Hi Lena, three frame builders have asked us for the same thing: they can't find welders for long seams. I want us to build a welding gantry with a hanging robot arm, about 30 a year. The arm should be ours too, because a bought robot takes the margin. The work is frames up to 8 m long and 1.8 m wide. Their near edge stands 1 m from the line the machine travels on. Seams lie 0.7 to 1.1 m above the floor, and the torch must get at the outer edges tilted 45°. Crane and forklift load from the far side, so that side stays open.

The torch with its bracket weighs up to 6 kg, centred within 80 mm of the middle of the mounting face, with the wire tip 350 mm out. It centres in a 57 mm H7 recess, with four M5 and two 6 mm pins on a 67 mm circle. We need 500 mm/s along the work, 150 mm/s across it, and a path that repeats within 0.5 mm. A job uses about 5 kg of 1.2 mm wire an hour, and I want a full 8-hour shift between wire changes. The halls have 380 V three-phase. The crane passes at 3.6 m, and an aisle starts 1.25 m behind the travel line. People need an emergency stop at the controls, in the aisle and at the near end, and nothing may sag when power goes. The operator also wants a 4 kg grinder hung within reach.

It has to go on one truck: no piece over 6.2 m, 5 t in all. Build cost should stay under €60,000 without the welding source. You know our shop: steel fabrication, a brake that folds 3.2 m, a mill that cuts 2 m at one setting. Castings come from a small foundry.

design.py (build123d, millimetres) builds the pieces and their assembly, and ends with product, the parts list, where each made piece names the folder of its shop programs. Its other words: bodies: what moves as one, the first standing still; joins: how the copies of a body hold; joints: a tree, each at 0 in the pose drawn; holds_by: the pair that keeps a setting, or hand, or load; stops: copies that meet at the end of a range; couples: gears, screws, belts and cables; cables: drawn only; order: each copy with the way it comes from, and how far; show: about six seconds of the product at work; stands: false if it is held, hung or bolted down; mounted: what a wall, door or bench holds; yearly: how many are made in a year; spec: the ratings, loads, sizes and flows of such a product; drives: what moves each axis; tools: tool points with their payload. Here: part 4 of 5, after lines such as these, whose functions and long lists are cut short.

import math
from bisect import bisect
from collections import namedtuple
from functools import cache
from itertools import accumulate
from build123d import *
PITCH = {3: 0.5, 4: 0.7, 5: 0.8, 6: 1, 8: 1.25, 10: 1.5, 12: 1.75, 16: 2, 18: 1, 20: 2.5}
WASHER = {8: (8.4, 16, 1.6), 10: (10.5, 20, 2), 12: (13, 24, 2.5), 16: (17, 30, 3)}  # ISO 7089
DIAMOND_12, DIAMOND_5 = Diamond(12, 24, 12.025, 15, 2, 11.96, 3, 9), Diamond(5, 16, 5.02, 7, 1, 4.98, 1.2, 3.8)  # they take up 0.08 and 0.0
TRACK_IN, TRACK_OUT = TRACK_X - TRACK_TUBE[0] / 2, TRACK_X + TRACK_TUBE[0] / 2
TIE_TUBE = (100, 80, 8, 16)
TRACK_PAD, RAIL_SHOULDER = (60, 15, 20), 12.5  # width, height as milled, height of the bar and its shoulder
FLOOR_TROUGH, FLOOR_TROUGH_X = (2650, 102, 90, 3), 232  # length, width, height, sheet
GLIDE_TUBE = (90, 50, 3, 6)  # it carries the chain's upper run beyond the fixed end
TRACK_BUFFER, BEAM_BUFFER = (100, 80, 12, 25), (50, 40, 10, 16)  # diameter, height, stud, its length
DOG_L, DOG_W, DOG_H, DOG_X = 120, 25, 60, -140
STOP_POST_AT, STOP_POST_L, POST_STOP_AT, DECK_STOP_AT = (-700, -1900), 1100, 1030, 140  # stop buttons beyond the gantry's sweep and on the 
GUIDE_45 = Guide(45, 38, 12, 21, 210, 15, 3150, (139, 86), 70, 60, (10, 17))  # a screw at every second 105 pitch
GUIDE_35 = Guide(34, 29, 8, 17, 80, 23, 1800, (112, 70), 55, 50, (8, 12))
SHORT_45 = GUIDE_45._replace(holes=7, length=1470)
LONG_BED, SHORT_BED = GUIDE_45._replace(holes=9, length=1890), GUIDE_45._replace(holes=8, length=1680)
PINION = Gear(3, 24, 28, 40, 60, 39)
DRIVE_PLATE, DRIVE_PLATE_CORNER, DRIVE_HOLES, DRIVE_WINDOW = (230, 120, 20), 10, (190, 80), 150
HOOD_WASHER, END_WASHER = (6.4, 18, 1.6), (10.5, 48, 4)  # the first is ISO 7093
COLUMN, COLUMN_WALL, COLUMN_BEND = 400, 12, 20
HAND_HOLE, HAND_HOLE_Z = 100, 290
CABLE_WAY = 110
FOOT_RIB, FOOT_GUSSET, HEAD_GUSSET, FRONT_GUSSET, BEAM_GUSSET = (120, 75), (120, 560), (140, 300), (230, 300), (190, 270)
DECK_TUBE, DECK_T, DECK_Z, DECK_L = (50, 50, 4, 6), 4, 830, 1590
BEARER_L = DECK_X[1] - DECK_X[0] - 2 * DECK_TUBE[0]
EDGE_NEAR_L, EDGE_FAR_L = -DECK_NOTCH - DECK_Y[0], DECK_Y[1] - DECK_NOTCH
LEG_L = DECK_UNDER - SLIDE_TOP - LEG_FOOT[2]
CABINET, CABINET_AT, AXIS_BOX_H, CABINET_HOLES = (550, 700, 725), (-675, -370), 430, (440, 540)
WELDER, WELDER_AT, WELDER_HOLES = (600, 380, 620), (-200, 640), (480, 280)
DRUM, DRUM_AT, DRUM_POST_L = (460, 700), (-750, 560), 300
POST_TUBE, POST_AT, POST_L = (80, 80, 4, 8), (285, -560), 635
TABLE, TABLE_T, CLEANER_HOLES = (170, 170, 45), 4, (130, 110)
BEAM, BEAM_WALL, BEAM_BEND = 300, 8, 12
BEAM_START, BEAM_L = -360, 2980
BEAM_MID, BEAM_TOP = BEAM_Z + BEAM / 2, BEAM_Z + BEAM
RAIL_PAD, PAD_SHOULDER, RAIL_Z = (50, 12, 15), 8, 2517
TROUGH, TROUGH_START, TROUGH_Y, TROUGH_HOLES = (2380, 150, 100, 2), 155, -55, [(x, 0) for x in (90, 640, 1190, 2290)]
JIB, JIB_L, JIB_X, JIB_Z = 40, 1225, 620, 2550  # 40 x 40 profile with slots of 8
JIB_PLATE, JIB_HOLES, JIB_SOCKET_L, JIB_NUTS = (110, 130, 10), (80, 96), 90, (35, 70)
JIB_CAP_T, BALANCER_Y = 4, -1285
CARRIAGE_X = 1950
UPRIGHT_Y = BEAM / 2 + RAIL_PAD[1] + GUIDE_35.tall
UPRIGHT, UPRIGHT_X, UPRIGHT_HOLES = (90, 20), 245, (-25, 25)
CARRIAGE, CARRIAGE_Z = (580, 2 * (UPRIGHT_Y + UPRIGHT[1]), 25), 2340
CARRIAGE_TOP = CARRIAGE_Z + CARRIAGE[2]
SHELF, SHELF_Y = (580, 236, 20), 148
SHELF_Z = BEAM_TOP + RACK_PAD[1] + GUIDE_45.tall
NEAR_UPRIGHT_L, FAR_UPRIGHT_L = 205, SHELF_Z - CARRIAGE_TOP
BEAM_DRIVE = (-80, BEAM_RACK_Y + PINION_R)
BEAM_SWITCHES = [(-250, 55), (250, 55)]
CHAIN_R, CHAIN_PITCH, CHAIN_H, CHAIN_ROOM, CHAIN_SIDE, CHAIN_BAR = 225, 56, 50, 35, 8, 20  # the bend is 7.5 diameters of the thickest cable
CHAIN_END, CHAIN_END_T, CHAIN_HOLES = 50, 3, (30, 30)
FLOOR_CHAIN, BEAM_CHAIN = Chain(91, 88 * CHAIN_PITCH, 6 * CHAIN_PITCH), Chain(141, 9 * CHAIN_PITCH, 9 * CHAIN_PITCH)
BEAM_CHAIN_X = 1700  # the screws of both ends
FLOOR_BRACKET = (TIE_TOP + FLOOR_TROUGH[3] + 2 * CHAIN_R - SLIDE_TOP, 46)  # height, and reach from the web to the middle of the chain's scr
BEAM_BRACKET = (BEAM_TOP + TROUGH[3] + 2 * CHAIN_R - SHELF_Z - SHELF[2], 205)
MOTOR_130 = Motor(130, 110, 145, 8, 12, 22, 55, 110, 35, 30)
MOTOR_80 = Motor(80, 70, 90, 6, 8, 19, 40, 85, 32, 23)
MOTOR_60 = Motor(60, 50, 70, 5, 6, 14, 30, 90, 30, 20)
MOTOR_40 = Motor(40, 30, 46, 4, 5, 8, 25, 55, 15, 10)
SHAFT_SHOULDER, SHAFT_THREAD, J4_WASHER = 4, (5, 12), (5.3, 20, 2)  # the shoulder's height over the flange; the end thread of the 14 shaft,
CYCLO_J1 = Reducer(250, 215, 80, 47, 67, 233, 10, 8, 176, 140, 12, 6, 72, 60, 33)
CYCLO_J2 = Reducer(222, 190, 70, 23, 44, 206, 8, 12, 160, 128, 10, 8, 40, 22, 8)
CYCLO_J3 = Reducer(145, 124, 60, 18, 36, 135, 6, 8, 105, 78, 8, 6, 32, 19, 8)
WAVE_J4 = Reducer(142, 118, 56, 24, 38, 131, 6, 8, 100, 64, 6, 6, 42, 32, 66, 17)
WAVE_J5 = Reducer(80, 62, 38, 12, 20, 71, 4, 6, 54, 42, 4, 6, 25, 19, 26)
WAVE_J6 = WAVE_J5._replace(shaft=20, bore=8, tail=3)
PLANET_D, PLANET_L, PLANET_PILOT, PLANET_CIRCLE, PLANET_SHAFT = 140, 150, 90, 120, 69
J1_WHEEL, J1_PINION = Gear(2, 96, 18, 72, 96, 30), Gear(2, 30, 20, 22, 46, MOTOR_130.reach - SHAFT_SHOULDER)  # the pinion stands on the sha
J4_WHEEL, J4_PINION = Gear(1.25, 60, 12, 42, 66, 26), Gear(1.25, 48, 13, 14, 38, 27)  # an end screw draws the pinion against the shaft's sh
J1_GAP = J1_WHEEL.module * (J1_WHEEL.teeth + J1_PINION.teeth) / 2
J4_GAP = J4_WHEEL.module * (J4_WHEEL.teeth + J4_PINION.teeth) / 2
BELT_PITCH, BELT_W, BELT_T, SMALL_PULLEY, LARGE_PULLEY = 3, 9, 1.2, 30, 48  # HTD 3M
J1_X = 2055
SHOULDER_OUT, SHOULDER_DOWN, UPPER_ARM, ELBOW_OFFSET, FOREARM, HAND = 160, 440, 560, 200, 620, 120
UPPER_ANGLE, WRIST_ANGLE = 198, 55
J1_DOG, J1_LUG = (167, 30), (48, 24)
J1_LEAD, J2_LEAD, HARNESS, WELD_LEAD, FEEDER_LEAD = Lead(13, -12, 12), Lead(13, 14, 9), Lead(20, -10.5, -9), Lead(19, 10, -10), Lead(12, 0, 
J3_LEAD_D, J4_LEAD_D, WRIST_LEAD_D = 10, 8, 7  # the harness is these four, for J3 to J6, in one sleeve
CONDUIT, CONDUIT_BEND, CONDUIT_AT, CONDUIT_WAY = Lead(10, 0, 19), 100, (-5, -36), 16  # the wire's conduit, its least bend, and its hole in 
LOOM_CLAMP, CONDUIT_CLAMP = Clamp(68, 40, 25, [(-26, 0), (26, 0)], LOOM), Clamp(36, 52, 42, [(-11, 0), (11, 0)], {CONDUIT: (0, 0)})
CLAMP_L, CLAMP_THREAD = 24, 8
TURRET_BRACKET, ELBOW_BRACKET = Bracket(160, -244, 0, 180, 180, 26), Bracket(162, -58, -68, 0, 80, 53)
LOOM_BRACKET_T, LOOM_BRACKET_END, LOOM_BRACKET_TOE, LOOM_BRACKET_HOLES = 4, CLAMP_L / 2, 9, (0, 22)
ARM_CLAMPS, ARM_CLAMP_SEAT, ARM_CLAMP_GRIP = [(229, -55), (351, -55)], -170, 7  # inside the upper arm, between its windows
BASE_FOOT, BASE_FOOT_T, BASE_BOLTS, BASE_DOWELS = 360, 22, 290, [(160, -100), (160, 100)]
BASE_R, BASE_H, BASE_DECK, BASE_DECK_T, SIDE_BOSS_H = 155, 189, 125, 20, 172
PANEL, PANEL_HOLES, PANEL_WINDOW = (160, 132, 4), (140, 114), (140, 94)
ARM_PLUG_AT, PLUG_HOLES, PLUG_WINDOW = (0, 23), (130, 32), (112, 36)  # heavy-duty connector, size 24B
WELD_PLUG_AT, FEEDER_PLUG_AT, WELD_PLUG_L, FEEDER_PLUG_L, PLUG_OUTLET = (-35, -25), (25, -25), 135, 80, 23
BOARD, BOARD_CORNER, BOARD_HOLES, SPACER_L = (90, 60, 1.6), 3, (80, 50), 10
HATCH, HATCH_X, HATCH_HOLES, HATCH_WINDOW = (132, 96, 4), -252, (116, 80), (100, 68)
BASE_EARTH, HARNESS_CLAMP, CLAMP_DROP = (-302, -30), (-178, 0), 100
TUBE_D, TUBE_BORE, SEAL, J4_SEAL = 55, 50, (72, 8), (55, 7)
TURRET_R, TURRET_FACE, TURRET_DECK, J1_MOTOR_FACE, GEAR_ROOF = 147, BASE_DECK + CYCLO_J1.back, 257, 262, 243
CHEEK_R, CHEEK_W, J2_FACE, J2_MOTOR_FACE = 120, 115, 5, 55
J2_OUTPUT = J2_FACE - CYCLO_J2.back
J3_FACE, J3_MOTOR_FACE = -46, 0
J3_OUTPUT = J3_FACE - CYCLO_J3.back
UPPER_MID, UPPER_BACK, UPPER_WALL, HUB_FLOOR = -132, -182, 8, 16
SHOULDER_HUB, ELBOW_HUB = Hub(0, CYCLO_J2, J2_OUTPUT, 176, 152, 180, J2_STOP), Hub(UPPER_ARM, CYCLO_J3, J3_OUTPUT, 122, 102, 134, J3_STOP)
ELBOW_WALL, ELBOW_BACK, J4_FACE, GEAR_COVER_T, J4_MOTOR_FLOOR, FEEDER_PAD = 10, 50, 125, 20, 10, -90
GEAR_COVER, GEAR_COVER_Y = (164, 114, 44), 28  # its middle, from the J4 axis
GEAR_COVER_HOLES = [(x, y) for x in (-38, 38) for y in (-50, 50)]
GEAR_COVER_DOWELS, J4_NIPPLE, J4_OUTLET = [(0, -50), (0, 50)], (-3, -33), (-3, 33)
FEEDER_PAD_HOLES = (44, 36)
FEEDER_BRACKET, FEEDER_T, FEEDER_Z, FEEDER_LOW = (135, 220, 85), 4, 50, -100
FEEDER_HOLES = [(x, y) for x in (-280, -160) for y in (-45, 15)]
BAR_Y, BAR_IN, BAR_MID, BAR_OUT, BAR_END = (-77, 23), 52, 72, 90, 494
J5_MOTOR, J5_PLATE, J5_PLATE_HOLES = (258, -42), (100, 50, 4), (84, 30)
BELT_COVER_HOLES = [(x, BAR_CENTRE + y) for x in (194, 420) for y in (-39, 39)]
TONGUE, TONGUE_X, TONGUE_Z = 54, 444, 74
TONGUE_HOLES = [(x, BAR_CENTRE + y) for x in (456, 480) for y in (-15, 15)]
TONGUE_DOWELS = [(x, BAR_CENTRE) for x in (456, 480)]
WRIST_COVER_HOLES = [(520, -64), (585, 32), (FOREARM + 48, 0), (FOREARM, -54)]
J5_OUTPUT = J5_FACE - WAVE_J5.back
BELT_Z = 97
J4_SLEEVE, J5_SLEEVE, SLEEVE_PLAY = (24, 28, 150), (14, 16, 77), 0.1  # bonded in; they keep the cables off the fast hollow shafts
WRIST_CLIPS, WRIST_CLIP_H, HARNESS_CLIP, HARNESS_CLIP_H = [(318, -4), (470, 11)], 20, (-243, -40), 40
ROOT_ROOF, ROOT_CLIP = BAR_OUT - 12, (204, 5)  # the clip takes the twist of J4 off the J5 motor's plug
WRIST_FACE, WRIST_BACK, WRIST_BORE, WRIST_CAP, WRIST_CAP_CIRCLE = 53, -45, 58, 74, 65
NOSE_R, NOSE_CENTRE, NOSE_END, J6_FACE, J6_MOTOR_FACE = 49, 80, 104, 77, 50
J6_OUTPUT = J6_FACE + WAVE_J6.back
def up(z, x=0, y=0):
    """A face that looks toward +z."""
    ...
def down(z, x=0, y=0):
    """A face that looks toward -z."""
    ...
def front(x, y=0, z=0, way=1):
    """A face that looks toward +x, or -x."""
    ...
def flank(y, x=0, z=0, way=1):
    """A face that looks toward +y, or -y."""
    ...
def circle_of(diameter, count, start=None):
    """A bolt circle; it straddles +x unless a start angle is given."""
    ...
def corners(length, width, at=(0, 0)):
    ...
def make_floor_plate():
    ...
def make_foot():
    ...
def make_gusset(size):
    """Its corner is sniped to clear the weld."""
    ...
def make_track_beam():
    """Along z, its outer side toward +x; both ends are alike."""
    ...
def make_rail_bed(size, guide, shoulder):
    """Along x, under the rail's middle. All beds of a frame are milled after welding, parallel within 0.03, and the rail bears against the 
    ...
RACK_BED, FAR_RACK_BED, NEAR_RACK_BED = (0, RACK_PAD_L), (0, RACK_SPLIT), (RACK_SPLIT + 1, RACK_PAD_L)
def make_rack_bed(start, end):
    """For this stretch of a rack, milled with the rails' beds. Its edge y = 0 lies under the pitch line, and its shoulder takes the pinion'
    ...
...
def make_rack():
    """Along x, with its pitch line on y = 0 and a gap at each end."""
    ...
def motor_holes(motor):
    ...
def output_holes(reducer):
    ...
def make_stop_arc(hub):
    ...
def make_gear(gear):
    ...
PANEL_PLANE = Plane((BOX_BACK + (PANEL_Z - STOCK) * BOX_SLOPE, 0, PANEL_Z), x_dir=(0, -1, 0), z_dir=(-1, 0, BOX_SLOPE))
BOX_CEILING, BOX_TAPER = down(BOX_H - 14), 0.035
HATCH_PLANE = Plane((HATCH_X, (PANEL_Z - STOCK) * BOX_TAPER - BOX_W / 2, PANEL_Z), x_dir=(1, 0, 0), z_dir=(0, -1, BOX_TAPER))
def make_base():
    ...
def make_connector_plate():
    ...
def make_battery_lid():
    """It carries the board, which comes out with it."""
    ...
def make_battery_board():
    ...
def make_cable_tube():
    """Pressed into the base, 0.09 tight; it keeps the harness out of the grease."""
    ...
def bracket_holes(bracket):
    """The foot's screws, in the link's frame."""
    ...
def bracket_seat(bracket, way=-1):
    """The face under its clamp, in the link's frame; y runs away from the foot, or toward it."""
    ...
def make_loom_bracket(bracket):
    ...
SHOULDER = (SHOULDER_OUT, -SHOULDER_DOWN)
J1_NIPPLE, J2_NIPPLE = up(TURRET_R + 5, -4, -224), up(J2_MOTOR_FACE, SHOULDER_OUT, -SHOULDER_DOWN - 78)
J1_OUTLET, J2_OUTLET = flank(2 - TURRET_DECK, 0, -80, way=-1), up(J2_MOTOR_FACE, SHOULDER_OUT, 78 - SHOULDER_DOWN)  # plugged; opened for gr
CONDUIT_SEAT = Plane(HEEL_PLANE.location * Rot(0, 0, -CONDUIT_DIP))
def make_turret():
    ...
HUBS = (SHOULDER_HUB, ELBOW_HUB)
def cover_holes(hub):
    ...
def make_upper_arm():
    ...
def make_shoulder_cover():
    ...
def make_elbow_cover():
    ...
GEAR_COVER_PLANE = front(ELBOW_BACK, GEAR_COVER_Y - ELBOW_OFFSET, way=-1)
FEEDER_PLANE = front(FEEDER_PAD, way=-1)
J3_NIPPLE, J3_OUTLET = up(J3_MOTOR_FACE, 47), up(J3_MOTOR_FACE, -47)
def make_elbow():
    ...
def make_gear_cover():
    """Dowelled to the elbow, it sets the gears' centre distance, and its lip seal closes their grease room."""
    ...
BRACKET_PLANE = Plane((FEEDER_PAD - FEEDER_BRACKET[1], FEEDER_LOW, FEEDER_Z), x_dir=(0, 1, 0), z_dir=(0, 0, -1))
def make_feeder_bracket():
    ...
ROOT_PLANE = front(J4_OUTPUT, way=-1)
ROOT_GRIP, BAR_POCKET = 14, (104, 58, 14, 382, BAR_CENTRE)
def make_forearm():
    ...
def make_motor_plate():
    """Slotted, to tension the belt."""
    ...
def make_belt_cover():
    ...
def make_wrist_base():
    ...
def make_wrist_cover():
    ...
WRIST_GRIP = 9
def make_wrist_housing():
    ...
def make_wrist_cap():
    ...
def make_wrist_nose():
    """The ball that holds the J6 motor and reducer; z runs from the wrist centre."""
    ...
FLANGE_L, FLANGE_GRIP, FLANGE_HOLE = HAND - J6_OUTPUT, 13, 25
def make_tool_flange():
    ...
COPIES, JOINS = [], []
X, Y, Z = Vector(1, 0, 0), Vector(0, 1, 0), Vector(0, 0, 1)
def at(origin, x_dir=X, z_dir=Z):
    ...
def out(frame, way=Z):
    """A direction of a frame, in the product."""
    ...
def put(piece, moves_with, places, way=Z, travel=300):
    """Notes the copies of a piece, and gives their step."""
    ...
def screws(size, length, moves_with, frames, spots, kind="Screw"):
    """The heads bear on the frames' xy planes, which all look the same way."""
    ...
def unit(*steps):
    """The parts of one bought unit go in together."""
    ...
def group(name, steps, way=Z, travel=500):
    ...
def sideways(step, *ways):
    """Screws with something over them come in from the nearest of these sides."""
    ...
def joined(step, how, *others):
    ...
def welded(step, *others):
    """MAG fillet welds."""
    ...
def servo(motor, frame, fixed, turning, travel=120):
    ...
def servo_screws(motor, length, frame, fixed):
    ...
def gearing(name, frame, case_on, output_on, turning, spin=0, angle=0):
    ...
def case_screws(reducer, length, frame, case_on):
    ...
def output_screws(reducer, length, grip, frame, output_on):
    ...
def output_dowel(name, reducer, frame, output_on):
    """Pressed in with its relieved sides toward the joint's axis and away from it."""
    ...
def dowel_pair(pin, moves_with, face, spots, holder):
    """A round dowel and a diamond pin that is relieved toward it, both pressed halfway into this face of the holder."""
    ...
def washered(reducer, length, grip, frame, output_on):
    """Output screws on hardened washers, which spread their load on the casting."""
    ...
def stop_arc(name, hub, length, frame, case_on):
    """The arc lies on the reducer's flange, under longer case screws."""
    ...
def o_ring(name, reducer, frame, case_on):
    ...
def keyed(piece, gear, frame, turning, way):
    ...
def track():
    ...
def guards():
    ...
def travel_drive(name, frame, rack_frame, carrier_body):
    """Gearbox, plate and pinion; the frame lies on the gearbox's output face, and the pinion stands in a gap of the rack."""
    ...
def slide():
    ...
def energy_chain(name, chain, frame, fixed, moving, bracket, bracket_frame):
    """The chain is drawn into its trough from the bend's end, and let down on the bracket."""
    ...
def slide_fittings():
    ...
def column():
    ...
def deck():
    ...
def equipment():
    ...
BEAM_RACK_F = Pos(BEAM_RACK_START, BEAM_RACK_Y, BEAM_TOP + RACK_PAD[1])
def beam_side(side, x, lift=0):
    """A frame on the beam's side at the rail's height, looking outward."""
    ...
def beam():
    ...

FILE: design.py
JIB_F = at((JIB_X, -BEAM / 2 - JIB_PLATE[2], JIB_Z), X, -Y)
SLIDER_AT = JIB_F.position.Y - BALANCER_Y


def jib():
    wall = at((JIB_X, -BEAM / 2, BEAM_MID), X, -Y)
    base, hook = put("Jib plate", "slide", wall), Pos(JIB_X, BALANCER_Y, JIB_Z - 51.5)
    return [
        *group("jib bracket", [base, welded(put("Jib socket", "slide", JIB_F * Pos(0, -1), -Y), base)], -Y),
        screws(8, 20, "slide", wall * Pos(0, 0, JIB_PLATE[2]), corners(*JIB_HOLES)),
        *group("jib", [put("Jib", "slide", JIB_F), *[put("Slot nut", "slide", JIB_F * Pos(0, 0, z), Y, 120) for z in JIB_NUTS[::-1]]], -Y),
        screws(6, 14, "slide", JIB_F * flank(JIB / 2 + DECK_TUBE[2]).location, [(0, -z) for z in JIB_NUTS]),
        unit(put("Tool slider", "balancer", JIB_F * Pos(0, 0, SLIDER_AT), -Y), put("Balancer", "balancer", hook), put("Balancer hook", "balancer", hook)),
        put("Jib cap", "slide", JIB_F * Pos(0, 0, JIB_L), -Y), screws(6, 14, "slide", JIB_F * Pos(0, 0, JIB_L + JIB_CAP_T), [(0, 0)]),
    ]


SHELF_F = Pos(CARRIAGE_X, 0, SHELF_Z)
BEAM_DRIVE_F = SHELF_F * Pos(*BEAM_DRIVE) * Rot(0, 0, 180)
BEAM_MOTOR_F = BEAM_DRIVE_F * down(PLANET_L).location
BEAM_CHAIN_F = Pos(BEAM_CHAIN_X + CHAIN_END / 2 + BEAM_CHAIN.lower, TROUGH_Y, BEAM_TOP + TROUGH[3])


def carriage():
    steps, top = [], SHELF_F * Pos(0, 0, SHELF[2])
    for side, piece in ((-1, "Near upright"), (1, "Far upright")):
        places = [CARRIAGE_X - UPRIGHT_X, CARRIAGE_X + UPRIGHT_X]
        steps += [put("Beam block", "carriage", beam_side(side, x, RAIL_PAD[1]), X, BEAM_START + BEAM_L + 100 - x) for x in places]
        steps += [put(piece, "carriage", [at((x, side * (UPRIGHT_Y + UPRIGHT[1] / 2), CARRIAGE_TOP), side * X) for x in places], side * Y),
                  screws(8, 20, "carriage", [beam_side(side, x, RAIL_PAD[1] + GUIDE_35.tall + UPRIGHT[1] / 2 + 2) for x in places], corners(GUIDE_35.square, GUIDE_35.square))]
    return steps + [
        put("Carriage plate", "carriage", Pos(CARRIAGE_X, 0, CARRIAGE_Z), -Z), screws(10, 45, "carriage", down(CARRIAGE_Z, CARRIAGE_X).location, UPRIGHT_SCREWS),
        *group("shelf", [
            put("Shelf", "carriage", SHELF_F), *travel_drive("Beam", BEAM_DRIVE_F, BEAM_RACK_F, "carriage"),
            screws(12, 35, "carriage", BEAM_DRIVE_F * Pos(0, 0, SHELF[2]), corners(*DRIVE_HOLES)),
            servo(MOTOR_130, BEAM_MOTOR_F, "carriage", "beam rotor"), servo_screws(MOTOR_130, 25, BEAM_MOTOR_F, "carriage"),
            put("Limit switch", "carriage", [Pos(CARRIAGE_X + x, y, BEAM_TOP + DOG_H + 3) for x, y in BEAM_SWITCHES], Z, 100),
            put("Lock nut", "carriage", [top * Pos(x, y) for x, y in BEAM_SWITCHES], Z, 70),
        ]),
        screws(10, 40, "carriage", top, SHELF_SCREWS),
        *energy_chain("Beam", BEAM_CHAIN, BEAM_CHAIN_F, "slide", "carriage", "Beam chain bracket", top * Pos(*BEAM_BRACKET_AT)),
        *dowel_pair(DIAMOND_12, "carriage", BASE_F, BASE_DOWELS, "Carriage plate-1"),
    ]


BASE_F = down(CARRIAGE_Z, J1_X).location
TURRET_F = at((J1_X, 0, CARRIAGE_Z), X, -Y)
UPPER_F = TURRET_F * Pos(*SHOULDER) * Rot(0, 0, UPPER_ANGLE)
ELBOW_F = UPPER_F * Pos(UPPER_ARM, 0) * Rot(0, 0, -UPPER_ANGLE)
FOREARM_F = ELBOW_F * Pos(0, -ELBOW_OFFSET)
WRIST_F = FOREARM_F * Pos(FOREARM, 0) * Rot(0, 0, WRIST_ANGLE)
NOSE_F = WRIST_F * front(0).location
PANEL_F, HATCH_F = BASE_F * PANEL_PLANE.location, BASE_F * HATCH_PLANE.location
BOARD_F = HATCH_F * down(0).location
J1_F, J1_MOTOR_F = BASE_F * Pos(0, 0, BASE_DECK), BASE_F * down(J1_MOTOR_FACE, -J1_GAP).location * Rot(0, 0, 90)
J2_F, J2_MOTOR_F = TURRET_F * Pos(*SHOULDER, J2_OUTPUT), TURRET_F * down(J2_MOTOR_FACE, *SHOULDER).location * Rot(0, 0, -90)
J3_F, J3_MOTOR_F = ELBOW_F * Pos(0, 0, J3_OUTPUT), ELBOW_F * down(J3_MOTOR_FACE).location * Rot(0, 0, 180)
J4_F, J4_MOTOR_F = FOREARM_F * ROOT_PLANE.location, FOREARM_F * front(ELBOW_BACK - J4_MOTOR_FLOOR, J4_GAP).location
J5_F, J5_MOTOR_F = FOREARM_F * Pos(FOREARM, 0, J5_OUTPUT), FOREARM_F * Pos(*J5_MOTOR, BAR_OUT)
J6_F, J6_MOTOR_F = NOSE_F * down(J6_OUTPUT).location, NOSE_F * Pos(0, 0, J6_MOTOR_FACE) * Rot(0, 0, 180)  # its socket faces the wrist cap


TURRET_CLAMP_SEAT, ELBOW_CLAMP_SEAT = bracket_seat(TURRET_BRACKET), bracket_seat(ELBOW_BRACKET, 1)
ARM_CLAMP_SEATS = [Plane((x, y, ARM_CLAMP_SEAT), x_dir=-Y, z_dir=Z) for x, y in ARM_CLAMPS]


def split_clamp(piece, clamp, length, seat, moves_with):
    return [put(piece, moves_with, seat, out(seat), 30), screws(5, length, moves_with, seat * Pos(0, 0, clamp.height), clamp.holes)]


def loom_bracket(piece, bracket, frame, moves_with):
    place = frame * bracket_seat(bracket).location * down(0, -LOOM_CLAMP.width / 2, LOOM_BRACKET_END).location
    heads = [frame * down(bracket.z - LOOM_BRACKET_T, x, y).location for x, y in bracket_holes(bracket)]
    return [put(piece, moves_with, place, -out(frame), 200), screws(6, 14, moves_with, heads, [(0, 0)], "Thread lock screw")]


def arm_clamp(seat, hub):
    """It goes in with the loom through the hub's opening, and is screwed from the arm's back."""
    frame, moves = UPPER_F * seat.location, (Z * 18, Vector(hub.x - seat.origin.X, -seat.origin.Y), Z * -120)
    return [{"put": put("Arm loom clamp", "upper arm", frame)["put"], "path": [[round(v, 2) for v in out(UPPER_F, move)] for move in moves]},
            screws(5, 45, "upper arm", frame * down(-ARM_CLAMP_GRIP).location, LOOM_CLAMP.holes)]


def arm_base():
    face, ceiling = PANEL_F * Pos(0, 0, PANEL[2]), BASE_F * BOX_CEILING.location
    return [
        put("Base", "carriage", BASE_F),
        joined(put("Cable tube", "carriage", BASE_F * Pos(0, 0, BASE_DECK - BASE_DECK_T), -Z, 120), "press", "Base-1"),
        put("Earth stud", "carriage", ceiling * Pos(*BASE_EARTH), Z, 170), put("Cable clamp", "carriage", ceiling * Pos(*HARNESS_CLAMP), Z, 170),
        *group("battery lid", [
            put("Battery lid", "carriage", HATCH_F), put("Board spacer", "carriage", [BOARD_F * Pos(x, y) for x, y in corners(*BOARD_HOLES)], out(BOARD_F), 30),
            put("Battery board", "carriage", BOARD_F * Pos(0, 0, SPACER_L), out(BOARD_F), 30), screws(3, 6, "carriage", BOARD_F * Pos(0, 0, SPACER_L + BOARD[2]), corners(*BOARD_HOLES)),
        ], out(HATCH_F), 60),
        screws(5, 12, "carriage", HATCH_F * Pos(0, 0, HATCH[2]), corners(*HATCH_HOLES)),
        put("Connector plate", "carriage", PANEL_F, out(face), 60), screws(5, 12, "carriage", face, corners(*PANEL_HOLES)),
        joined(put("Conduit grommet", "carriage", face * Pos(*CONDUIT_AT), out(face), 20), "snap", "Connector plate-1"),
        put("Arm plug", "carriage", face * Pos(*ARM_PLUG_AT), out(face), 60), screws(4, 10, "carriage", face * Pos(*ARM_PLUG_AT, 5), corners(*PLUG_HOLES)),
        put("Weld plug", "carriage", face * Pos(*WELD_PLUG_AT), out(face), 60), put("Feeder plug", "carriage", face * Pos(*FEEDER_PLUG_AT), out(face), 60),
    ]


def turret():
    return [
        *group("turret", [
            put("Turret", "turret", TURRET_F),
            joined(put("Lip seal", "turret", BASE_F * down(GEAR_ROOF + SEAL[1]).location, Z, 90), "press", "Turret-1"),
            *group("J1 reducer", [gearing("J1", J1_F, "turret", "carriage", "J1 wheel"), o_ring("J1", CYCLO_J1, J1_F, "turret"),
                                  *keyed("J1 wheel", J1_WHEEL, J1_F * Pos(0, 0, CYCLO_J1.length + 3), "J1 wheel", -Z)], Z, 120),
            case_screws(CYCLO_J1, 35, J1_F, "turret"), output_dowel("J1", CYCLO_J1, J1_F, "carriage"),
            screws(16, 25, "turret", TURRET_F * flank(-TURRET_FACE, *J1_DOG).location, [(0, 0)]),
        ], -Z, 250),
        *washered(CYCLO_J1, 45, BASE_DECK_T, J1_F, "carriage"),
        *group("J1 motor", [servo(MOTOR_130, J1_MOTOR_F, "turret", "J1 rotor"), *keyed("J1 pinion", J1_PINION, J1_MOTOR_F * down(MOTOR_130.reach).location, "J1 rotor", Z)], -Z, 120),
        servo_screws(MOTOR_130, 25, J1_MOTOR_F, "turret"),
        put("Grease nipple", "turret", [TURRET_F * J1_NIPPLE.location, TURRET_F * J2_NIPPLE.location], -Y, 90),
        *[screws(6, 12, "turret", TURRET_F * outlet.location, [(0, 0)], "Set screw") for outlet in (J1_OUTLET, J2_OUTLET)],
        *group("J2 reducer", [gearing("J2", J2_F, "turret", "upper arm", "J2 rotor", 90, UPPER_ANGLE), o_ring("J2", CYCLO_J2, J2_F, "turret")], Y, 220),
        *stop_arc("J2", SHOULDER_HUB, 35, J2_F, "turret"), output_dowel("J2", CYCLO_J2, J2_F * Rot(0, 0, UPPER_ANGLE), "upper arm"),
        servo(MOTOR_130, J2_MOTOR_F, "turret", "J2 rotor", 180), servo_screws(MOTOR_130, 25, J2_MOTOR_F, "turret"),
        *loom_bracket("Turret loom bracket", TURRET_BRACKET, TURRET_F, "turret"), *split_clamp("Loom clamp", LOOM_CLAMP, 45, TURRET_F * TURRET_CLAMP_SEAT.location, "turret"),
        *split_clamp("Conduit clamp", CONDUIT_CLAMP, 60, TURRET_F * CONDUIT_SEAT.location, "turret"),
    ]


def elbow():
    cover, wheel = ELBOW_F * GEAR_COVER_PLANE.location, J4_F * Rot(0, 0, 180 / J4_WHEEL.teeth) * down(WAVE_J4.length + WAVE_J4.tail - WAVE_J4.plain - 0.5).location
    outside, shaft_end = cover * Pos(0, 0, GEAR_COVER_T), J4_MOTOR_F * Pos(0, 0, SHAFT_SHOULDER + J4_PINION.length)
    return [
        put("Upper arm", "upper arm", UPPER_F, Y), *washered(CYCLO_J2, 35, HUB_FLOOR, J2_F * Rot(0, 0, UPPER_ANGLE), "upper arm"),
        *[step for seat, hub in zip(ARM_CLAMP_SEATS, HUBS) for step in arm_clamp(seat, hub)],
        *group("elbow", [
            put("Elbow", "elbow", ELBOW_F),
            *group("J3 reducer", [gearing("J3", J3_F, "elbow", "upper arm", "J3 rotor", 180, UPPER_ANGLE), o_ring("J3", CYCLO_J3, J3_F, "elbow")], Y, 120),
            *stop_arc("J3", ELBOW_HUB, 30, J3_F, "elbow"), output_dowel("J3", CYCLO_J3, J3_F * Rot(0, 0, UPPER_ANGLE), "upper arm"),
            put("Grease nipple", "elbow", ELBOW_F * J3_NIPPLE.location, -Y, 90), screws(6, 12, "elbow", ELBOW_F * J3_OUTLET.location, [(0, 0)], "Set screw"),
            servo(MOTOR_80, J3_MOTOR_F, "elbow", "J3 rotor", 140), servo_screws(MOTOR_80, 20, J3_MOTOR_F, "elbow"),
            *group("J4 reducer", [gearing("J4", J4_F, "elbow", "forearm", "J4 wheel", 180 / J4_WHEEL.teeth), *keyed("J4 wheel", J4_WHEEL, wheel, "J4 wheel", -X)], X, 120),
            case_screws(WAVE_J4, 25, J4_F, "elbow"),
            *dowel_pair(DIAMOND_5, "elbow", cover, GEAR_COVER_DOWELS, "Elbow-1"),
            *group("J4 motor", [
                put("Gear cover", "elbow", cover), joined(put("J4 lip seal", "elbow", cover * down(J4_SEAL[1], -GEAR_COVER_Y).location, X, 30), "press", "Gear cover-1"),
                put("Grease nipple", "elbow", outside * Pos(*J4_NIPPLE), -X, 40), screws(6, 12, "elbow", outside, [J4_OUTLET], "Set screw"),
                servo(MOTOR_60, J4_MOTOR_F, "elbow", "J4 rotor"), servo_screws(MOTOR_60, 16, J4_MOTOR_F, "elbow"),
                put("J4 pinion", "J4 rotor", shaft_end * down(0).location, X, 70), put("J4 end washer", "J4 rotor", shaft_end, X, 30),
                screws(SHAFT_THREAD[0], 12, "J4 rotor", shaft_end * Pos(0, 0, J4_WASHER[2]), [(0, 0)]),
            ], -X, 160),
            screws(5, 30, "elbow", outside, GEAR_COVER_HOLES),
            joined(put("J4 sleeve", "elbow", FOREARM_F * front(ELBOW_BACK - GEAR_COVER_T).location, -X, 160), "glue", "Gear cover-1"),
            *loom_bracket("Elbow loom bracket", ELBOW_BRACKET, ELBOW_F, "elbow"), *split_clamp("Loom clamp", LOOM_CLAMP, 45, ELBOW_F * ELBOW_CLAMP_SEAT.location, "elbow"),
        ], -Y),
        *washered(CYCLO_J3, 30, HUB_FLOOR, J3_F * Rot(0, 0, UPPER_ANGLE), "upper arm"),
        *[step for piece, hub in zip(("Shoulder cover", "Elbow cover"), HUBS) for step in (
            put(piece, "upper arm", UPPER_F * down(UPPER_BACK, hub.x).location, Y, 60), screws(4, 12, "upper arm", UPPER_F * down(UPPER_BACK - 5, hub.x).location, cover_holes(hub)))],
        put("Feeder bracket", "elbow", ELBOW_F * BRACKET_PLANE.location, -X), screws(6, 16, "elbow", ELBOW_F * FEEDER_PLANE.offset(FEEDER_T).location, corners(*FEEDER_PAD_HOLES)),
        put("Wire feeder", "elbow", ELBOW_F, -X), screws(6, 16, "elbow", ELBOW_F * Pos(0, 0, FEEDER_Z), FEEDER_HOLES),
        put("Harness clip", "elbow", ELBOW_F * Pos(*HARNESS_CLIP, FEEDER_Z) * Rot(0, 0, 90), -Y, 30),
    ]


def pulley(piece, bore, frame, turning):
    return [put(piece, turning, frame, -Y, 50), screws(3, 5, turning, frame * front(-bore / 2 - 5, 0, BELT_W + 4, way=-1).location, [(0, 0)], "Set screw")]


def forearm():
    side = FOREARM_F * Pos(0, 0, BAR_OUT)
    return [
        put("Forearm", "forearm", FOREARM_F, X), {**output_screws(WAVE_J4, 25, ROOT_GRIP, J4_F, "forearm"), "travel": 190},
        *dowel_pair(DIAMOND_5, "forearm", FOREARM_F * Pos(0, 0, TONGUE_Z), TONGUE_DOWELS, "Forearm-1"),
        *group("wrist", [
            put("Wrist base", "forearm", FOREARM_F), gearing("J5", J5_F, "forearm", "wrist", "J5 pulley", 0, WRIST_ANGLE), case_screws(WAVE_J5, 16, J5_F, "forearm"),
            *pulley("Wrist pulley", WAVE_J5.shaft, FOREARM_F * Pos(FOREARM, 0, BELT_Z - 0.5), "J5 pulley"),
            put("Wrist housing", "wrist", WRIST_F, Y), {**output_screws(WAVE_J5, 16, WRIST_GRIP, J5_F * Rot(0, 0, WRIST_ANGLE), "wrist"), "travel": 110},
            joined(put("J5 sleeve", "wrist", WRIST_F * Pos(0, 0, J5_OUTPUT - WRIST_GRIP - 2), -Y, 100), "glue", "Wrist housing-1"),
            *group("J6 drive", [put("Wrist nose", "wrist", NOSE_F), servo(MOTOR_40, J6_MOTOR_F, "wrist", "J6 rotor"), servo_screws(MOTOR_40, 12, J6_MOTOR_F, "wrist")], out(NOSE_F), 120),
            gearing("J6", J6_F, "wrist", "flange", "J6 rotor", 180), case_screws(WAVE_J6, 40, J6_F, "wrist"),
            put("Tool flange", "flange", NOSE_F * Pos(0, 0, J6_OUTPUT), out(NOSE_F), 60), output_screws(WAVE_J6, 20, FLANGE_GRIP, J6_F, "flange"),
            put("Wrist cap", "wrist", WRIST_F * down(WRIST_BACK).location, Y, 40), screws(3, 8, "wrist", WRIST_F * down(WRIST_BACK - 3).location, circle_of(WRIST_CAP_CIRCLE, 4)),
        ], -Y),
        screws(6, 20, "forearm", FOREARM_F * Pos(0, 0, TONGUE_Z + 9), TONGUE_HOLES),
        {"put": put("Root clip", "forearm", FOREARM_F * down(ROOT_ROOF, *ROOT_CLIP).location)["put"], "path": [[0, 6, 0], [40, 0, 0], [0, -150, 0]]},
        *group("J5 motor", [put("Motor plate", "forearm", J5_MOTOR_F), servo(MOTOR_40, J5_MOTOR_F, "forearm", "J5 rotor"), servo_screws(MOTOR_40, 10, J5_MOTOR_F, "forearm"),
                            *pulley("Motor pulley", MOTOR_40.shaft, FOREARM_F * Pos(*J5_MOTOR, BELT_Z - 0.5), "J5 rotor")], -Y, 120),
        screws(4, 12, "forearm", J5_MOTOR_F * Pos(0, 0, J5_PLATE[2]), corners(*J5_PLATE_HOLES)),
        {"put": put("Belt", "forearm", FOREARM_F * Pos(0, 0, BELT_Z))["put"], "in_place": "wound"},  # an endless belt, slipped on with the motor plate loose
        put("Wrist clip", "forearm", [side * Pos(x, y) for x, y in WRIST_CLIPS], -Y, 40),
        put("Belt cover", "forearm", side, -Y, 60), put("Wrist cover", "forearm", side, -Y, 60),
        {**screws(4, 12, "forearm", side * Pos(0, 0, 5), BELT_COVER_HOLES + WRIST_COVER_HOLES), "travel": 60},
    ]


def arm():
    return [*group("arm", arm_base() + turret() + elbow() + forearm(), -Z), *sideways(screws(16, 45, "carriage", BASE_F * Pos(0, 0, BASE_FOOT_T), corners(BASE_BOLTS, BASE_BOLTS)), Y, -Y)]


ORDER = track() + slide() + guards() + column() + slide_fittings() + deck() + beam() + jib() + carriage() + arm() + equipment()


def copies(piece, shape):
    return [place * shape for _, name, _, place in COPIES if name == piece]


# ---------------------------------------------------------------- the product
STEEL, SHEET, GEAR_STEEL, IRON, CAST_ALLOY, ALLOY = "mild steel S235", "steel DC01", "alloy steel 42CrMo4", "cast iron", "aluminium A356", "aluminium 6061-T6"  # the A356 is aged to T6
GREY, SILVER, DARK, BLACK, YELLOW, BLUE = "#c9cacb paint", "#b0b1b2 paint", "#3a3b44 paint", "#18191e paint", "#e2a812 paint", "#1c58a8 paint"
CONTROL = "robot controller and power supply, 380 V 12 kVA in, eight 200 V servo channels, 24 V and 5 V out, fused, with two-channel stop button, stop and gate inputs, and encoder backup for the travels"
STOP_STATION = "emergency stop station, 24 V, two channels"
CHAIN = {chain: f"energy chain, {CHAIN_ROOM} x {chain.width - 2 * CHAIN_SIDE} inside, bend radius {CHAIN_R}, with end plates" for chain in (FLOOR_CHAIN, BEAM_CHAIN)}
GEARBOX = {ratio: f"planetary gearbox, size 140, {ratio}:1, shaft 40 on taper rollers, 12 kN radial at the pinion" for ratio in (15, 50)}
CLEANER = "torch cleaning station, 24 V, 6 bar"
BALANCER = "spring balancer, 3 to 5 kg, with slider for slot 8"
SERVO = {frame: f"AC servo motor, frame {frame}, 200 V {watts} W, {torque} N m, to {rpm} rpm, with shaft seal, 24 V brake and absolute encoder"
         for frame, watts, torque, rpm in ((130, 2000, 7.7, 4500), (80, 750, 2.39, 6000), (60, 400, 1.27, 6000), (40, 100, 0.32, 6000))}
REDUCER = {"J1": "hollow cycloidal reducer, size 100C, 36.75:1", "J2": "cycloidal reducer, size 80E, 121:1", "J3": "cycloidal reducer, size 20E, 121:1",
           "J4": "hollow strain wave reducer, size 32, 50:1", "J5": "hollow strain wave reducer, size 17, 50:1", "J6": "strain wave reducer, size 17, 50:1"}


def made(piece, material=STEEL, finish=GREY):
    return piece, {"folder": piece.lower().replace(" ", "_"), "material": material, "finish": finish}


def bought(piece, name, finish=None, grams=None, threads=None, material=None):
    return piece, {word: value for word, value in dict(bought=name, finish=finish, grams=grams, threads=threads, material=material).items() if value}


def tapped(plane, spots, size, depth):
    return [{"male": False, "d": size, "pitch": PITCH[size], "from": list(plane.from_local_coords((x, y, 0))), "to": list(plane.from_local_coords((x, y, -depth)))} for x, y in spots]


def stud(size, z0, z1):
    return [{"male": True, "d": size, "pitch": PITCH[size], "from": [0, 0, z0], "to": [0, 0, z1]}]


def output_threads(reducer):
    return tapped(down(0), output_holes(reducer), reducer.out_screw, 2.25 * reducer.out_screw)


def pulley_thread(bore):
    return tapped(front(-bore / 2 - 5, 0, BELT_W + 4, way=-1), [(0, 0)], 3, 5)


GEARBOX_THREADS = tapped(down(0), circle_of(PLANET_CIRCLE, 4), 10, 20) + tapped(up(PLANET_L), motor_holes(MOTOR_130), MOTOR_130.screw, 18)
STANDARDS = {"Screw": "ISO4762", "Thread lock screw": "ISO4762", "Bolt": "ISO4017", "Set screw": "ISO4026"}
FASTENERS = {piece: piece.rpartition(" ") for _, piece, _, _ in COPIES if piece.rpartition(" ")[0] in STANDARDS}

PIECES = dict([
    made("Floor plate", STEEL, DARK),
    made("Foot"),
    made("Foot rib"),
    made("Track beam"),
    made("Rail bed"),
    made("Short rail bed"),
    made("Near rack bed"),
    made("Far rack bed"),
    made("Cross tie"),
    made("Middle tie"),
    made("Fish plate"),
    made("End stop"),
    made("Switch dog"),
    made("Guard", SHEET, GREY),
    made("Floor trough"),
    made("Glide bar"),
    made("Stop post", STEEL, BLACK),
    made("Slide"),
    made("Striker"),
    made("Drive plate"),
    made("Pinion", GEAR_STEEL, "blackened steel"),
    made("Pinion guard", "PA12", YELLOW),
    made("Chain bracket"),
    made("Beam chain bracket", STEEL, DARK),
    made("Column half"),
    made("Column diaphragm"),
    made("Column foot"),
    made("Column head"),
    made("Foot gusset"),
    made("Head gusset"),
    made("Front gusset"),
    made("Deck back rail"),
    made("Deck bearer"),
    made("Deck near rail"),
    made("Deck far rail"),
    made("Deck leg"),
    made("Drum post"),
    made("Deck brace"),
    made("Leg foot"),
    made("Deck plate"),
    made("Cleaner post", STEEL, BLACK),
    made("Post foot", STEEL, BLACK),
    made("Cleaner table", STEEL, BLUE),
    made("Near beam half"),
    made("Far beam half"),
    made("Beam diaphragm"),
    made("Beam flange"),
    made("Beam end"),
    made("Beam gusset"),
    made("Rail pad"),
    made("Rack pad"),
    made("Edge bar"),
    made("Beam stop"),
    made("Beam trough", SHEET, GREY),
    made("Jib plate"),
    made("Jib socket"),
    made("Jib", "aluminium 6063-T6", "anodised aluminium"),
    made("Jib cap", STEEL, BLACK),
    made("Carriage plate", STEEL, YELLOW),
    made("Near upright", STEEL, YELLOW),
    made("Far upright", STEEL, YELLOW),
    made("Shelf", STEEL, YELLOW),

    made("Base", CAST_ALLOY, DARK),
    made("Cable tube", "steel C45", "blackened steel"),
    made("Connector plate", STEEL, DARK),
    made("Battery lid", STEEL, DARK),
    made("Battery board", "FR4", "green plastic"),
    made("Turret", IRON, DARK),
    made("J1 wheel", GEAR_STEEL, "blackened steel"),
    made("J1 pinion", GEAR_STEEL, "blackened steel"),
    made("J4 wheel", GEAR_STEEL, "blackened steel"),
    made("J4 pinion", GEAR_STEEL, "blackened steel"),
    made("J2 stop", STEEL, "blackened steel"),
    made("J3 stop", STEEL, "blackened steel"),
    made("Upper arm", CAST_ALLOY, SILVER),
    made("Shoulder cover", "PA12", SILVER),
    made("Elbow cover", "PA12", SILVER),
    made("Elbow", CAST_ALLOY, SILVER),
    made("Gear cover", ALLOY, SILVER),
    made("Feeder bracket", STEEL, BLACK),
    made("Forearm", CAST_ALLOY, SILVER),
    made("Motor plate", STEEL, "zinc steel"),
    made("Belt cover", "PA12", SILVER),
    made("Wrist base", CAST_ALLOY, YELLOW),
    made("Wrist cover", "PA12", YELLOW),
    made("Wrist housing", CAST_ALLOY, YELLOW),
    made("Wrist cap", "PA12", YELLOW),
    made("J4 sleeve", ALLOY, "aluminium"),
    made("J5 sleeve", ALLOY, "aluminium"),
    made("Wrist nose", ALLOY, YELLOW),
    made("Tool flange", "steel C45", YELLOW),
    made("Turret loom bracket", STEEL, DARK),
    made("Elbow loom bracket", STEEL, SILVER),
    bought("Track rail", "linear guide, size 45, preloaded", "steel", 32800),
    bought("Short track rail", "linear guide, size 45, preloaded", "steel", 15300),
    bought("Track block", "linear guide, size 45, preloaded", "steel", 2700, tapped(up(GUIDE_45.tall), corners(GUIDE_45.square, GUIDE_45.square), *GUIDE_45.thread)),
    bought("Beam rail", "linear guide, size 35, preloaded", "steel", 11300),
    bought("Beam block", "linear guide, size 35, preloaded", "steel", 1450, tapped(up(GUIDE_35.tall), corners(GUIDE_35.square, GUIDE_35.square), *GUIDE_35.thread)),
    bought("Rack", "gear rack, module 3, 29 x 29, hardened", "blackened steel", 11600),
    bought("Floor chain", CHAIN[FLOOR_CHAIN], "black plastic", 6600),
    bought("Floor chain bend", CHAIN[FLOOR_CHAIN], "black plastic", 1400),
    bought("Beam chain", CHAIN[BEAM_CHAIN], "black plastic", 1100),
    bought("Beam chain bend", CHAIN[BEAM_CHAIN], "black plastic", 1900),
    bought("Track buffer", "rubber buffer 100 x 80 with M12 stud, 400 J", "black rubber", 950, stud(12, 0, -25)),
    bought("Beam buffer", "rubber buffer 50 x 40 with M10 stud", "black rubber", 130, stud(10, 0, -16)),
    bought("Deck grommet", "rubber grommet for a 130 hole in 4 mm sheet", "black rubber", 24, material="rubber EPDM"),
    bought("Column grommet", "rubber grommet for a 100 hole in 12 mm sheet", "black rubber", 27, material="rubber EPDM"),
    bought("Beam grommet", "rubber grommet for a 110 hole in 8 mm sheet", "black rubber", 25, material="rubber EPDM"),
    bought("Earth stud", "earth stud M6 with ring lug, lock washer and nut", "brass", 12, stud(6, 0, -6)),
    bought("Cable clamp", "cable clamp block with inserts 12, 13, 13, 19 and 20, on an M6 post", "black plastic", 160, stud(6, 0, -6)),
    bought("Wrist clip", "cable clamp 7 on an M4 post", "black plastic", 3, stud(4, 0, -4)),
    bought("Root clip", "cable clamp 7 on a steel M4 post", "zinc steel", 17, stud(4, 0, -4)),
    bought("Harness clip", "cable clamp 20 on an M4 post", "black plastic", 10, stud(4, 0, -4)),
    bought("Loom clamp", "split cable clamp block with slit rubber insert for 12, 19 and 20", "black plastic", 50),
    bought("Arm loom clamp", "split cable clamp block with slit rubber insert for 12, 19 and 20, steel M5 threads in its cap", "black plastic", 56,
           tapped(down(LOOM_CLAMP.height - CLAMP_THREAD), LOOM_CLAMP.holes, 5, CLAMP_THREAD)),
    bought("Conduit clamp", "split clamp block with rubber insert for 10, on a spacer", "black plastic", 40),
    bought("Conduit grommet", "rubber grommet for a 16 hole in 4 mm sheet", "black rubber", 2, material="rubber EPDM"),
    bought("Limit switch", "inductive sensor M18 x 1, 24 V, range 8", "chrome", 90, stud(18, 0, 80)),
    bought("End washer", "shaft end washer 10.5 x 48 x 4", "blackened steel", 54),
    bought("J4 end washer", "shaft end washer 5.3 x 20 x 2", "blackened steel", 5),
    bought("Washer M6", "large washer 6.4 x 18 x 1.6", "zinc steel", 3),
    *[bought(f"Washer M{size}", f"ISO7089 M{size}") for size in WASHER],
    bought("Lock nut", "sensor lock nut M18 x 1", "chrome", 8, tapped(up(4), [(0, 0)], 18, 4)),
    bought("Supply box", "terminal box with glands, 400 V 63 A, five poles, stop and gate terminals, work socket and two hose couplings", GREY, 3500),
    bought("Stop box", STOP_STATION, "yellow plastic", 180),
    bought("Stop box button", STOP_STATION, "red plastic", 60),
    bought("Oil pump", "lubrication unit, 1.5 litres, 24 V 20 W", GREY, 3000),
    bought("Controller", CONTROL, BLACK, 75000, tapped(down(0), corners(*CABINET_HOLES), 10, 24)),
    bought("Axis cabinet", CONTROL, BLACK, 40000),
    bought("Stop button", CONTROL, "red plastic", 60),
    bought("Welding source", "MAG welding source, 380 V, 500 A", BLACK, 55000, tapped(down(0), corners(*WELDER_HOLES), 10, 24)),
    bought("Wire drum", "drum of 1.2 mm welding wire, 100 kg", "#a98357 paint", 106000),
    bought("Cleaner body", CLEANER, BLACK, 9000, tapped(down(0), corners(*CLEANER_HOLES), 6, 14) + tapped(CUTTER_PLANE, CUTTER_HOLES, 6, 14) + tapped(up(CLEANER_H), CLAMP_HOLES, 6, 14)),
    bought("Cleaner head", "pneumatic nozzle clamp with reamer, 6 bar", BLUE, 4000),
    bought("Wire cutter", "pneumatic wire cutter, 6 bar", SILVER, 3000),
    bought("Slot nut", "T-slot nut M6, slot 8", "zinc steel", 12, tapped(flank(16), [(0, 0)], 6, 7)),
    bought("Tool slider", BALANCER, "zinc steel", 60),
    bought("Balancer", BALANCER, "#d9822b paint", 1200),
    bought("Balancer hook", BALANCER, "black plastic", 30),
    bought("Track gearbox case", GEARBOX[15], "steel", 10500, GEARBOX_THREADS),
    bought("Track gearbox output", GEARBOX[15], "steel", 4300, tapped(down(0.5 - PLANET_SHAFT), [(0, 0)], 10, 23)),
    bought("Track gearbox input", GEARBOX[15], "steel", 800),
    bought("Beam gearbox case", GEARBOX[50], "steel", 10500, GEARBOX_THREADS),
    bought("Beam gearbox output", GEARBOX[50], "steel", 4300, tapped(down(0.5 - PLANET_SHAFT), [(0, 0)], 10, 23)),
    bought("Beam gearbox input", GEARBOX[50], "steel", 800),
    bought("Motor 130 stator", SERVO[130], BLACK, 5200),
    bought("Motor 130 rotor", SERVO[130], "steel", 2600),
    bought("Motor 130 brake", SERVO[130], BLACK, 1500),
    bought("Motor 130 encoder", SERVO[130], "black plastic", 300),
    bought("Motor 80 stator", SERVO[80], BLACK, 1700),
    bought("Motor 80 rotor", SERVO[80], "steel", 800),
    bought("Motor 80 brake", SERVO[80], BLACK, 600),
    bought("Motor 80 encoder", SERVO[80], "black plastic", 120),
    bought("Motor 60 stator", SERVO[60], BLACK, 1000),
    bought("Motor 60 rotor", SERVO[60], "steel", 420, tapped(up(MOTOR_60.reach), [(0, 0)], *SHAFT_THREAD)),
    bought("Motor 60 brake", SERVO[60], BLACK, 280),
    bought("Motor 60 encoder", SERVO[60], "black plastic", 70),
    bought("Motor 40 stator", SERVO[40], BLACK, 300),
    bought("Motor 40 rotor", SERVO[40], "steel", 110),
    bought("Motor 40 brake", SERVO[40], BLACK, 110),
    bought("Motor 40 encoder", SERVO[40], "black plastic", 12),
    bought("J1 reducer case", REDUCER["J1"], "blackened steel", 7500),
    bought("J1 reducer output", REDUCER["J1"], "steel", 9800, output_threads(CYCLO_J1)),
    bought("J1 reducer input", REDUCER["J1"], "steel", 2200),
    bought("J2 reducer case", REDUCER["J2"], "blackened steel", 5200),
    bought("J2 reducer output", REDUCER["J2"], "steel", 6700, output_threads(CYCLO_J2)),
    bought("J2 reducer input", REDUCER["J2"], "steel", 1200),
    bought("J3 reducer case", REDUCER["J3"], "blackened steel", 1900),
    bought("J3 reducer output", REDUCER["J3"], "steel", 2350, output_threads(CYCLO_J3)),
    bought("J3 reducer input", REDUCER["J3"], "steel", 450),
    bought("J4 reducer case", REDUCER["J4"], "blackened steel", 1300),
    bought("J4 reducer output", REDUCER["J4"], "steel", 1300, output_threads(WAVE_J4)),
    bought("J4 reducer input", REDUCER["J4"], "steel", 550),
    bought("J5 reducer case", REDUCER["J5"], "blackened steel", 300),
    bought("J5 reducer output", REDUCER["J5"], "steel", 300, output_threads(WAVE_J5)),
    bought("J5 reducer input", REDUCER["J5"], "steel", 110),
    bought("J6 reducer case", REDUCER["J6"], "blackened steel", 300),
    bought("J6 reducer output", REDUCER["J6"], "steel", 300, output_threads(WAVE_J6)),
    bought("J6 reducer input", REDUCER["J6"], "steel", 80),
    bought("J1 O-ring", "ORING 210x3"),
    bought("J2 O-ring", "ORING 185x3"),
    bought("J3 O-ring", "ORING 119x3"),
    bought("Lip seal", "radial lip seal 55 x 72 x 8, NBR", "black rubber", 25, material="rubber NBR"),
    bought("J4 lip seal", "radial lip seal 42 x 55 x 7, NBR", "black rubber", 14, material="rubber NBR"),
    bought("Grease nipple", "grease nipple DIN 71412 M6", "zinc steel", 3, stud(6, 0, -6)),
    bought("Board spacer", "hexagon spacer M3 x 10, male and female", "brass", 2, stud(3, 0, -4) + tapped(up(SPACER_L), [(0, 0)], 3, 7)),
    bought("Arm plug", "heavy-duty modular connector, size 24B, six modules, keyed, 400 V 40 A", "#7d918f paint", 900),
    bought("Weld plug", "insulated welding cable coupling, 95 mm2, 500 A", "black plastic", 260, stud(18, 0, -14)),
    bought("Feeder plug", "coupling for gas and feeder control, 42 V", "black plastic", 120, stud(18, 0, -14)),
    bought("Wire feeder", "four-roll wire feeder, 42 V 100 W, with gas valve, bent inlet guide and swivel coupling", DARK, 4200, tapped(up(FEEDER_Z - FEEDER_T), FEEDER_HOLES, 6, 14)),
    bought("Motor pulley", "timing pulley HTD 3M, 30 teeth, bore 8", "aluminium", 18, pulley_thread(MOTOR_40.shaft)),
    bought("Wrist pulley", "timing pulley HTD 3M, 48 teeth, bore 25", "aluminium", 38, pulley_thread(WAVE_J5.shaft)),
    bought("Belt", "timing belt HTD 846-3M-9", "black rubber", 20, material="rubber CR"),
    bought("Dowel 12x24", "ISO2338 12x24"),
    *[bought(f"Diamond pin {pin.size}", f"diamond locating pin with collar, hardened, shank {pin.size} p6, head {pin.head}, {pin.length} long", "steel", grams) for pin, grams in ((DIAMOND_12, 19), (DIAMOND_5, 2))],
    bought("Dowel 8x40", "ISO2338 8x40"),
    bought("Dowel 5x16", "ISO2338 5x16"),
    *[bought(piece, f"{STANDARDS[kind]} {size}", "blackened steel") for piece, (kind, _, size) in FASTENERS.items()],
])

if __name__ == "__main__":
    assembly = Compound(children=[
        *copies("Floor plate", make_floor_plate()),  # Floor plate
        *copies("Foot", make_foot()),  # Foot
        *copies("Foot rib", make_gusset(FOOT_RIB)),  # Foot rib
        *copies("Track beam", make_track_beam()),  # Track beam
        *copies("Rail bed", make_rail_bed(TRACK_PAD, LONG_BED, RAIL_SHOULDER)),  # Rail bed
        *copies("Short rail bed", make_rail_bed(TRACK_PAD, SHORT_BED, RAIL_SHOULDER)),  # Short rail bed
        *copies("Near rack bed", make_rack_bed(*NEAR_RACK_BED)),  # Near rack bed
        *copies("Far rack bed", make_rack_bed(*FAR_RACK_BED)),  # Far rack bed
        *copies("Cross tie", make_tube_length(TIE_TUBE, 2 * TRACK_IN)),  # Cross tie
        *copies("Middle tie", make_middle_tie()),  # Middle tie
        *copies("Fish plate", make_fish_plate()),  # Fish plate
        *copies("End stop", make_end_stop()),  # End stop
        *copies("Switch dog", make_switch_dog()),  # Switch dog
        *copies("Guard", make_guard()),  # Guard
        *copies("Floor trough", make_trough(FLOOR_TROUGH, FLOOR_TROUGH_HOLES)),  # Floor trough
        *copies("Glide bar", make_tube_length(GLIDE_TUBE, FLOOR_TROUGH[0])),  # Glide bar
        *copies("Stop post", make_tube_length(POST_TUBE, STOP_POST_L, POST_STOP_AT)),  # Stop post
        *copies("Slide", make_slide()),  # Slide
        *copies("Striker", make_striker()),  # Striker
        *copies("Drive plate", make_drive_plate()),  # Drive plate
        *copies("Pinion", make_gear(PINION)),  # Pinion
        *copies("Pinion guard", make_pinion_guard()),  # Pinion guard
        *copies("Chain bracket", make_chain_bracket(*FLOOR_BRACKET)),  # Chain bracket
        *copies("Beam chain bracket", make_chain_bracket(*BEAM_BRACKET)),  # Beam chain bracket
        *copies("Column half", make_column_half()),  # Column half
        *copies("Column diaphragm", make_diaphragm(COLUMN - 2 * COLUMN_WALL)),  # Column diaphragm
        *copies("Column foot", make_column_foot()),  # Column foot
        *copies("Column head", make_head_plate(20)),  # Column head
        *copies("Foot gusset", make_gusset(FOOT_GUSSET)),  # Foot gusset
        *copies("Head gusset", make_gusset(HEAD_GUSSET)),  # Head gusset
        *copies("Front gusset", make_gusset(FRONT_GUSSET)),  # Front gusset
        *copies("Deck back rail", make_tube_length(DECK_TUBE, DECK_L, DECK_STOP_AT)),  # Deck back rail
        *copies("Deck bearer", make_tube_length(DECK_TUBE, BEARER_L)),  # Deck bearer
        *copies("Deck near rail", make_tube_length(DECK_TUBE, EDGE_NEAR_L)),  # Deck near rail
        *copies("Deck far rail", make_tube_length(DECK_TUBE, EDGE_FAR_L)),  # Deck far rail
        *copies("Deck leg", make_tube_length(DECK_TUBE, LEG_L)),  # Deck leg
        *copies("Drum post", make_tube_length(DECK_TUBE, DRUM_POST_L)),  # Drum post
        *copies("Deck brace", make_brace()),  # Deck brace
        *copies("Leg foot", make_leg_foot()),  # Leg foot
        *copies("Deck plate", make_deck_plate()),  # Deck plate
        *copies("Cleaner post", make_tube_length(POST_TUBE, POST_L)),  # Cleaner post
        *copies("Post foot", make_post_foot()),  # Post foot
        *copies("Cleaner table", make_cleaner_table()),  # Cleaner table
        *copies("Near beam half", make_beam_half(True)),  # Near beam half
        *copies("Far beam half", make_beam_half(False)),  # Far beam half
        *copies("Beam diaphragm", make_diaphragm(BEAM - 2 * BEAM_WALL)),  # Beam diaphragm
        *copies("Beam flange", make_beam_flange()),  # Beam flange
        *copies("Beam end", make_beam_end()),  # Beam end
        *copies("Beam gusset", make_gusset(BEAM_GUSSET)),  # Beam gusset
        *copies("Rail pad", make_rail_bed(RAIL_PAD, GUIDE_35, PAD_SHOULDER)),  # Rail pad
        *copies("Rack pad", make_rack_bed(*RACK_BED)),  # Rack pad
        *copies("Edge bar", make_edge_bar()),  # Edge bar
        *copies("Beam stop", make_beam_stop()),  # Beam stop
        *copies("Beam trough", make_trough(TROUGH, BEAM_TROUGH_HOLES)),  # Beam trough
        *copies("Jib plate", make_jib_plate()),  # Jib plate
        *copies("Jib socket", make_jib_socket()),  # Jib socket
        *copies("Jib", make_jib()),  # Jib
        *copies("Jib cap", make_jib_cap()),  # Jib cap
        *copies("Carriage plate", make_carriage_plate()),  # Carriage plate
        *copies("Near upright", make_upright(NEAR_UPRIGHT_L)),  # Near upright
        *copies("Far upright", make_upright(FAR_UPRIGHT_L)),  # Far upright
        *copies("Shelf", make_shelf()),  # Shelf
        *copies("Base", make_base()),  # Base
        *copies("Cable tube", make_cable_tube()),  # Cable tube
        *copies("Connector plate", make_connector_plate()),  # Connector plate
        *copies("Battery lid", make_battery_lid()),  # Battery lid
        *copies("Battery board", make_battery_board()),  # Battery board
        *copies("Turret", make_turret()),  # Turret
        *copies("J1 wheel", make_gear(J1_WHEEL)),  # J1 wheel
        *copies("J1 pinion", make_gear(J1_PINION)),  # J1 pinion
        *copies("J4 wheel", make_gear(J4_WHEEL)),  # J4 wheel
        *copies("J4 pinion", make_gear(J4_PINION)),  # J4 pinion
        *copies("J2 stop", make_stop_arc(SHOULDER_HUB)),  # J2 stop
        *copies("J3 stop", make_stop_arc(ELBOW_HUB)),  # J3 stop
        *copies("Upper arm", make_upper_arm()),  # Upper arm
        *copies("Shoulder cover", make_shoulder_cover()),  # Shoulder cover
        *copies("Elbow cover", make_elbow_cover()),  # Elbow cover
        *copies("Elbow", make_elbow()),  # Elbow
        *copies("Gear cover", make_gear_cover()),  # Gear cover
        *copies("Feeder bracket", make_feeder_bracket()),  # Feeder bracket
        *copies("Forearm", make_forearm()),  # Forearm
        *copies("Motor plate", make_motor_plate()),  # Motor plate
        *copies("Belt cover", make_belt_cover()),  # Belt cover
        *copies("Wrist base", make_wrist_base()),  # Wrist base
        *copies("Wrist cover", make_wrist_cover()),  # Wrist cover
        *copies("Wrist housing", make_wrist_housing()),  # Wrist housing
        *copies("Wrist cap", make_wrist_cap()),  # Wrist cap
        *copies("J4 sleeve", make_ring(*J4_SLEEVE)),  # J4 sleeve
        *copies("J5 sleeve", make_ring(*J5_SLEEVE)),  # J5 sleeve
        *copies("Wrist nose", make_wrist_nose()),  # Wrist nose
        *copies("Tool flange", make_tool_flange()),  # Tool flange
        *copies("Turret loom bracket", make_loom_bracket(TURRET_BRACKET)),  # Turret loom bracket
        *copies("Elbow loom bracket", make_loom_bracket(ELBOW_BRACKET)),  # Elbow loom bracket
        *copies("Track rail", make_rail(GUIDE_45)),  # Track rail
        *copies("Short track rail", make_rail(SHORT_45)),  # Short track rail
        *copies("Track block", make_block(GUIDE_45)),  # Track block
        *copies("Beam rail", make_rail(GUIDE_35)),  # Beam rail
        *copies("Beam block", make_block(GUIDE_35)),  # Beam block
        *copies("Rack", make_rack()),  # Rack
        *copies("Floor chain", make_chain(FLOOR_CHAIN, False)),  # Floor chain
        *copies("Floor chain bend", make_chain(FLOOR_CHAIN, True)),  # Floor chain bend
        *copies("Beam chain", make_chain(BEAM_CHAIN, False)),  # Beam chain
        *copies("Beam chain bend", make_chain(BEAM_CHAIN, True)),  # Beam chain bend
        *copies("Track buffer", make_buffer(*TRACK_BUFFER)),  # Track buffer
        *copies("Beam buffer", make_buffer(*BEAM_BUFFER)),  # Beam buffer
        *copies("Deck grommet", make_grommet(DECK_CABLE_WAY, DECK_T)),  # Deck grommet
        *copies("Column grommet", make_grommet(HAND_HOLE, COLUMN_WALL)),  # Column grommet
        *copies("Beam grommet", make_grommet(CABLE_WAY, BEAM_WALL)),  # Beam grommet
        *copies("Earth stud", make_earth_stud()),  # Earth stud
        *copies("Cable clamp", make_cable_clamp()),  # Cable clamp
        *copies("Wrist clip", make_cable_clip(WRIST_LEAD_D, WRIST_CLIP_H)),  # Wrist clip
        *copies("Root clip", make_cable_clip(WRIST_LEAD_D, ROOT_ROOF)),  # Root clip
        *copies("Harness clip", make_cable_clip(HARNESS.diameter, HARNESS_CLIP_H)),  # Harness clip
        *copies("Loom clamp", make_split_clamp(LOOM_CLAMP)),  # Loom clamp
        *copies("Arm loom clamp", make_split_clamp(LOOM_CLAMP, True)),  # Arm loom clamp
        *copies("Conduit clamp", make_split_clamp(CONDUIT_CLAMP)),  # Conduit clamp
        *copies("Conduit grommet", make_grommet(CONDUIT_WAY, PANEL[2])),  # Conduit grommet
        *copies("Limit switch", make_limit_switch()),  # Limit switch
        *copies("End washer", make_ring(*END_WASHER)),  # End washer
        *copies("J4 end washer", make_ring(*J4_WASHER)),  # J4 end washer
        *copies("Washer M6", make_ring(*HOOD_WASHER)),  # Washer M6
        *copies("Washer M8", make_ring(*WASHER[8])),  # Washer M8
        *copies("Washer M10", make_ring(*WASHER[10])),  # Washer M10
        *copies("Washer M12", make_ring(*WASHER[12])),  # Washer M12
        *copies("Washer M16", make_ring(*WASHER[16])),  # Washer M16
        *copies("Lock nut", make_lock_nut()),  # Lock nut
        *copies("Supply box", make_supply_box()),  # Supply box
        *copies("Stop box", make_stop_box()),  # Stop box
        *copies("Stop box button", make_stop_button()),  # Stop box button
        *copies("Oil pump", make_oil_pump()),  # Oil pump
        *copies("Controller", make_controller()),  # Controller
        *copies("Axis cabinet", make_axis_cabinet()),  # Axis cabinet
        *copies("Stop button", make_stop_button()),  # Stop button
        *copies("Welding source", make_welding_source()),  # Welding source
        *copies("Wire drum", make_wire_drum()),  # Wire drum
        *copies("Cleaner body", make_cleaner_body()),  # Cleaner body
        *copies("Cleaner head", make_cleaner_head()),  # Cleaner head
        *copies("Wire cutter", make_wire_cutter()),  # Wire cutter
        *copies("Slot nut", make_slot_nut()),  # Slot nut
        *copies("Tool slider", make_tool_slider()),  # Tool slider
        *copies("Balancer", make_balancer()),  # Balancer
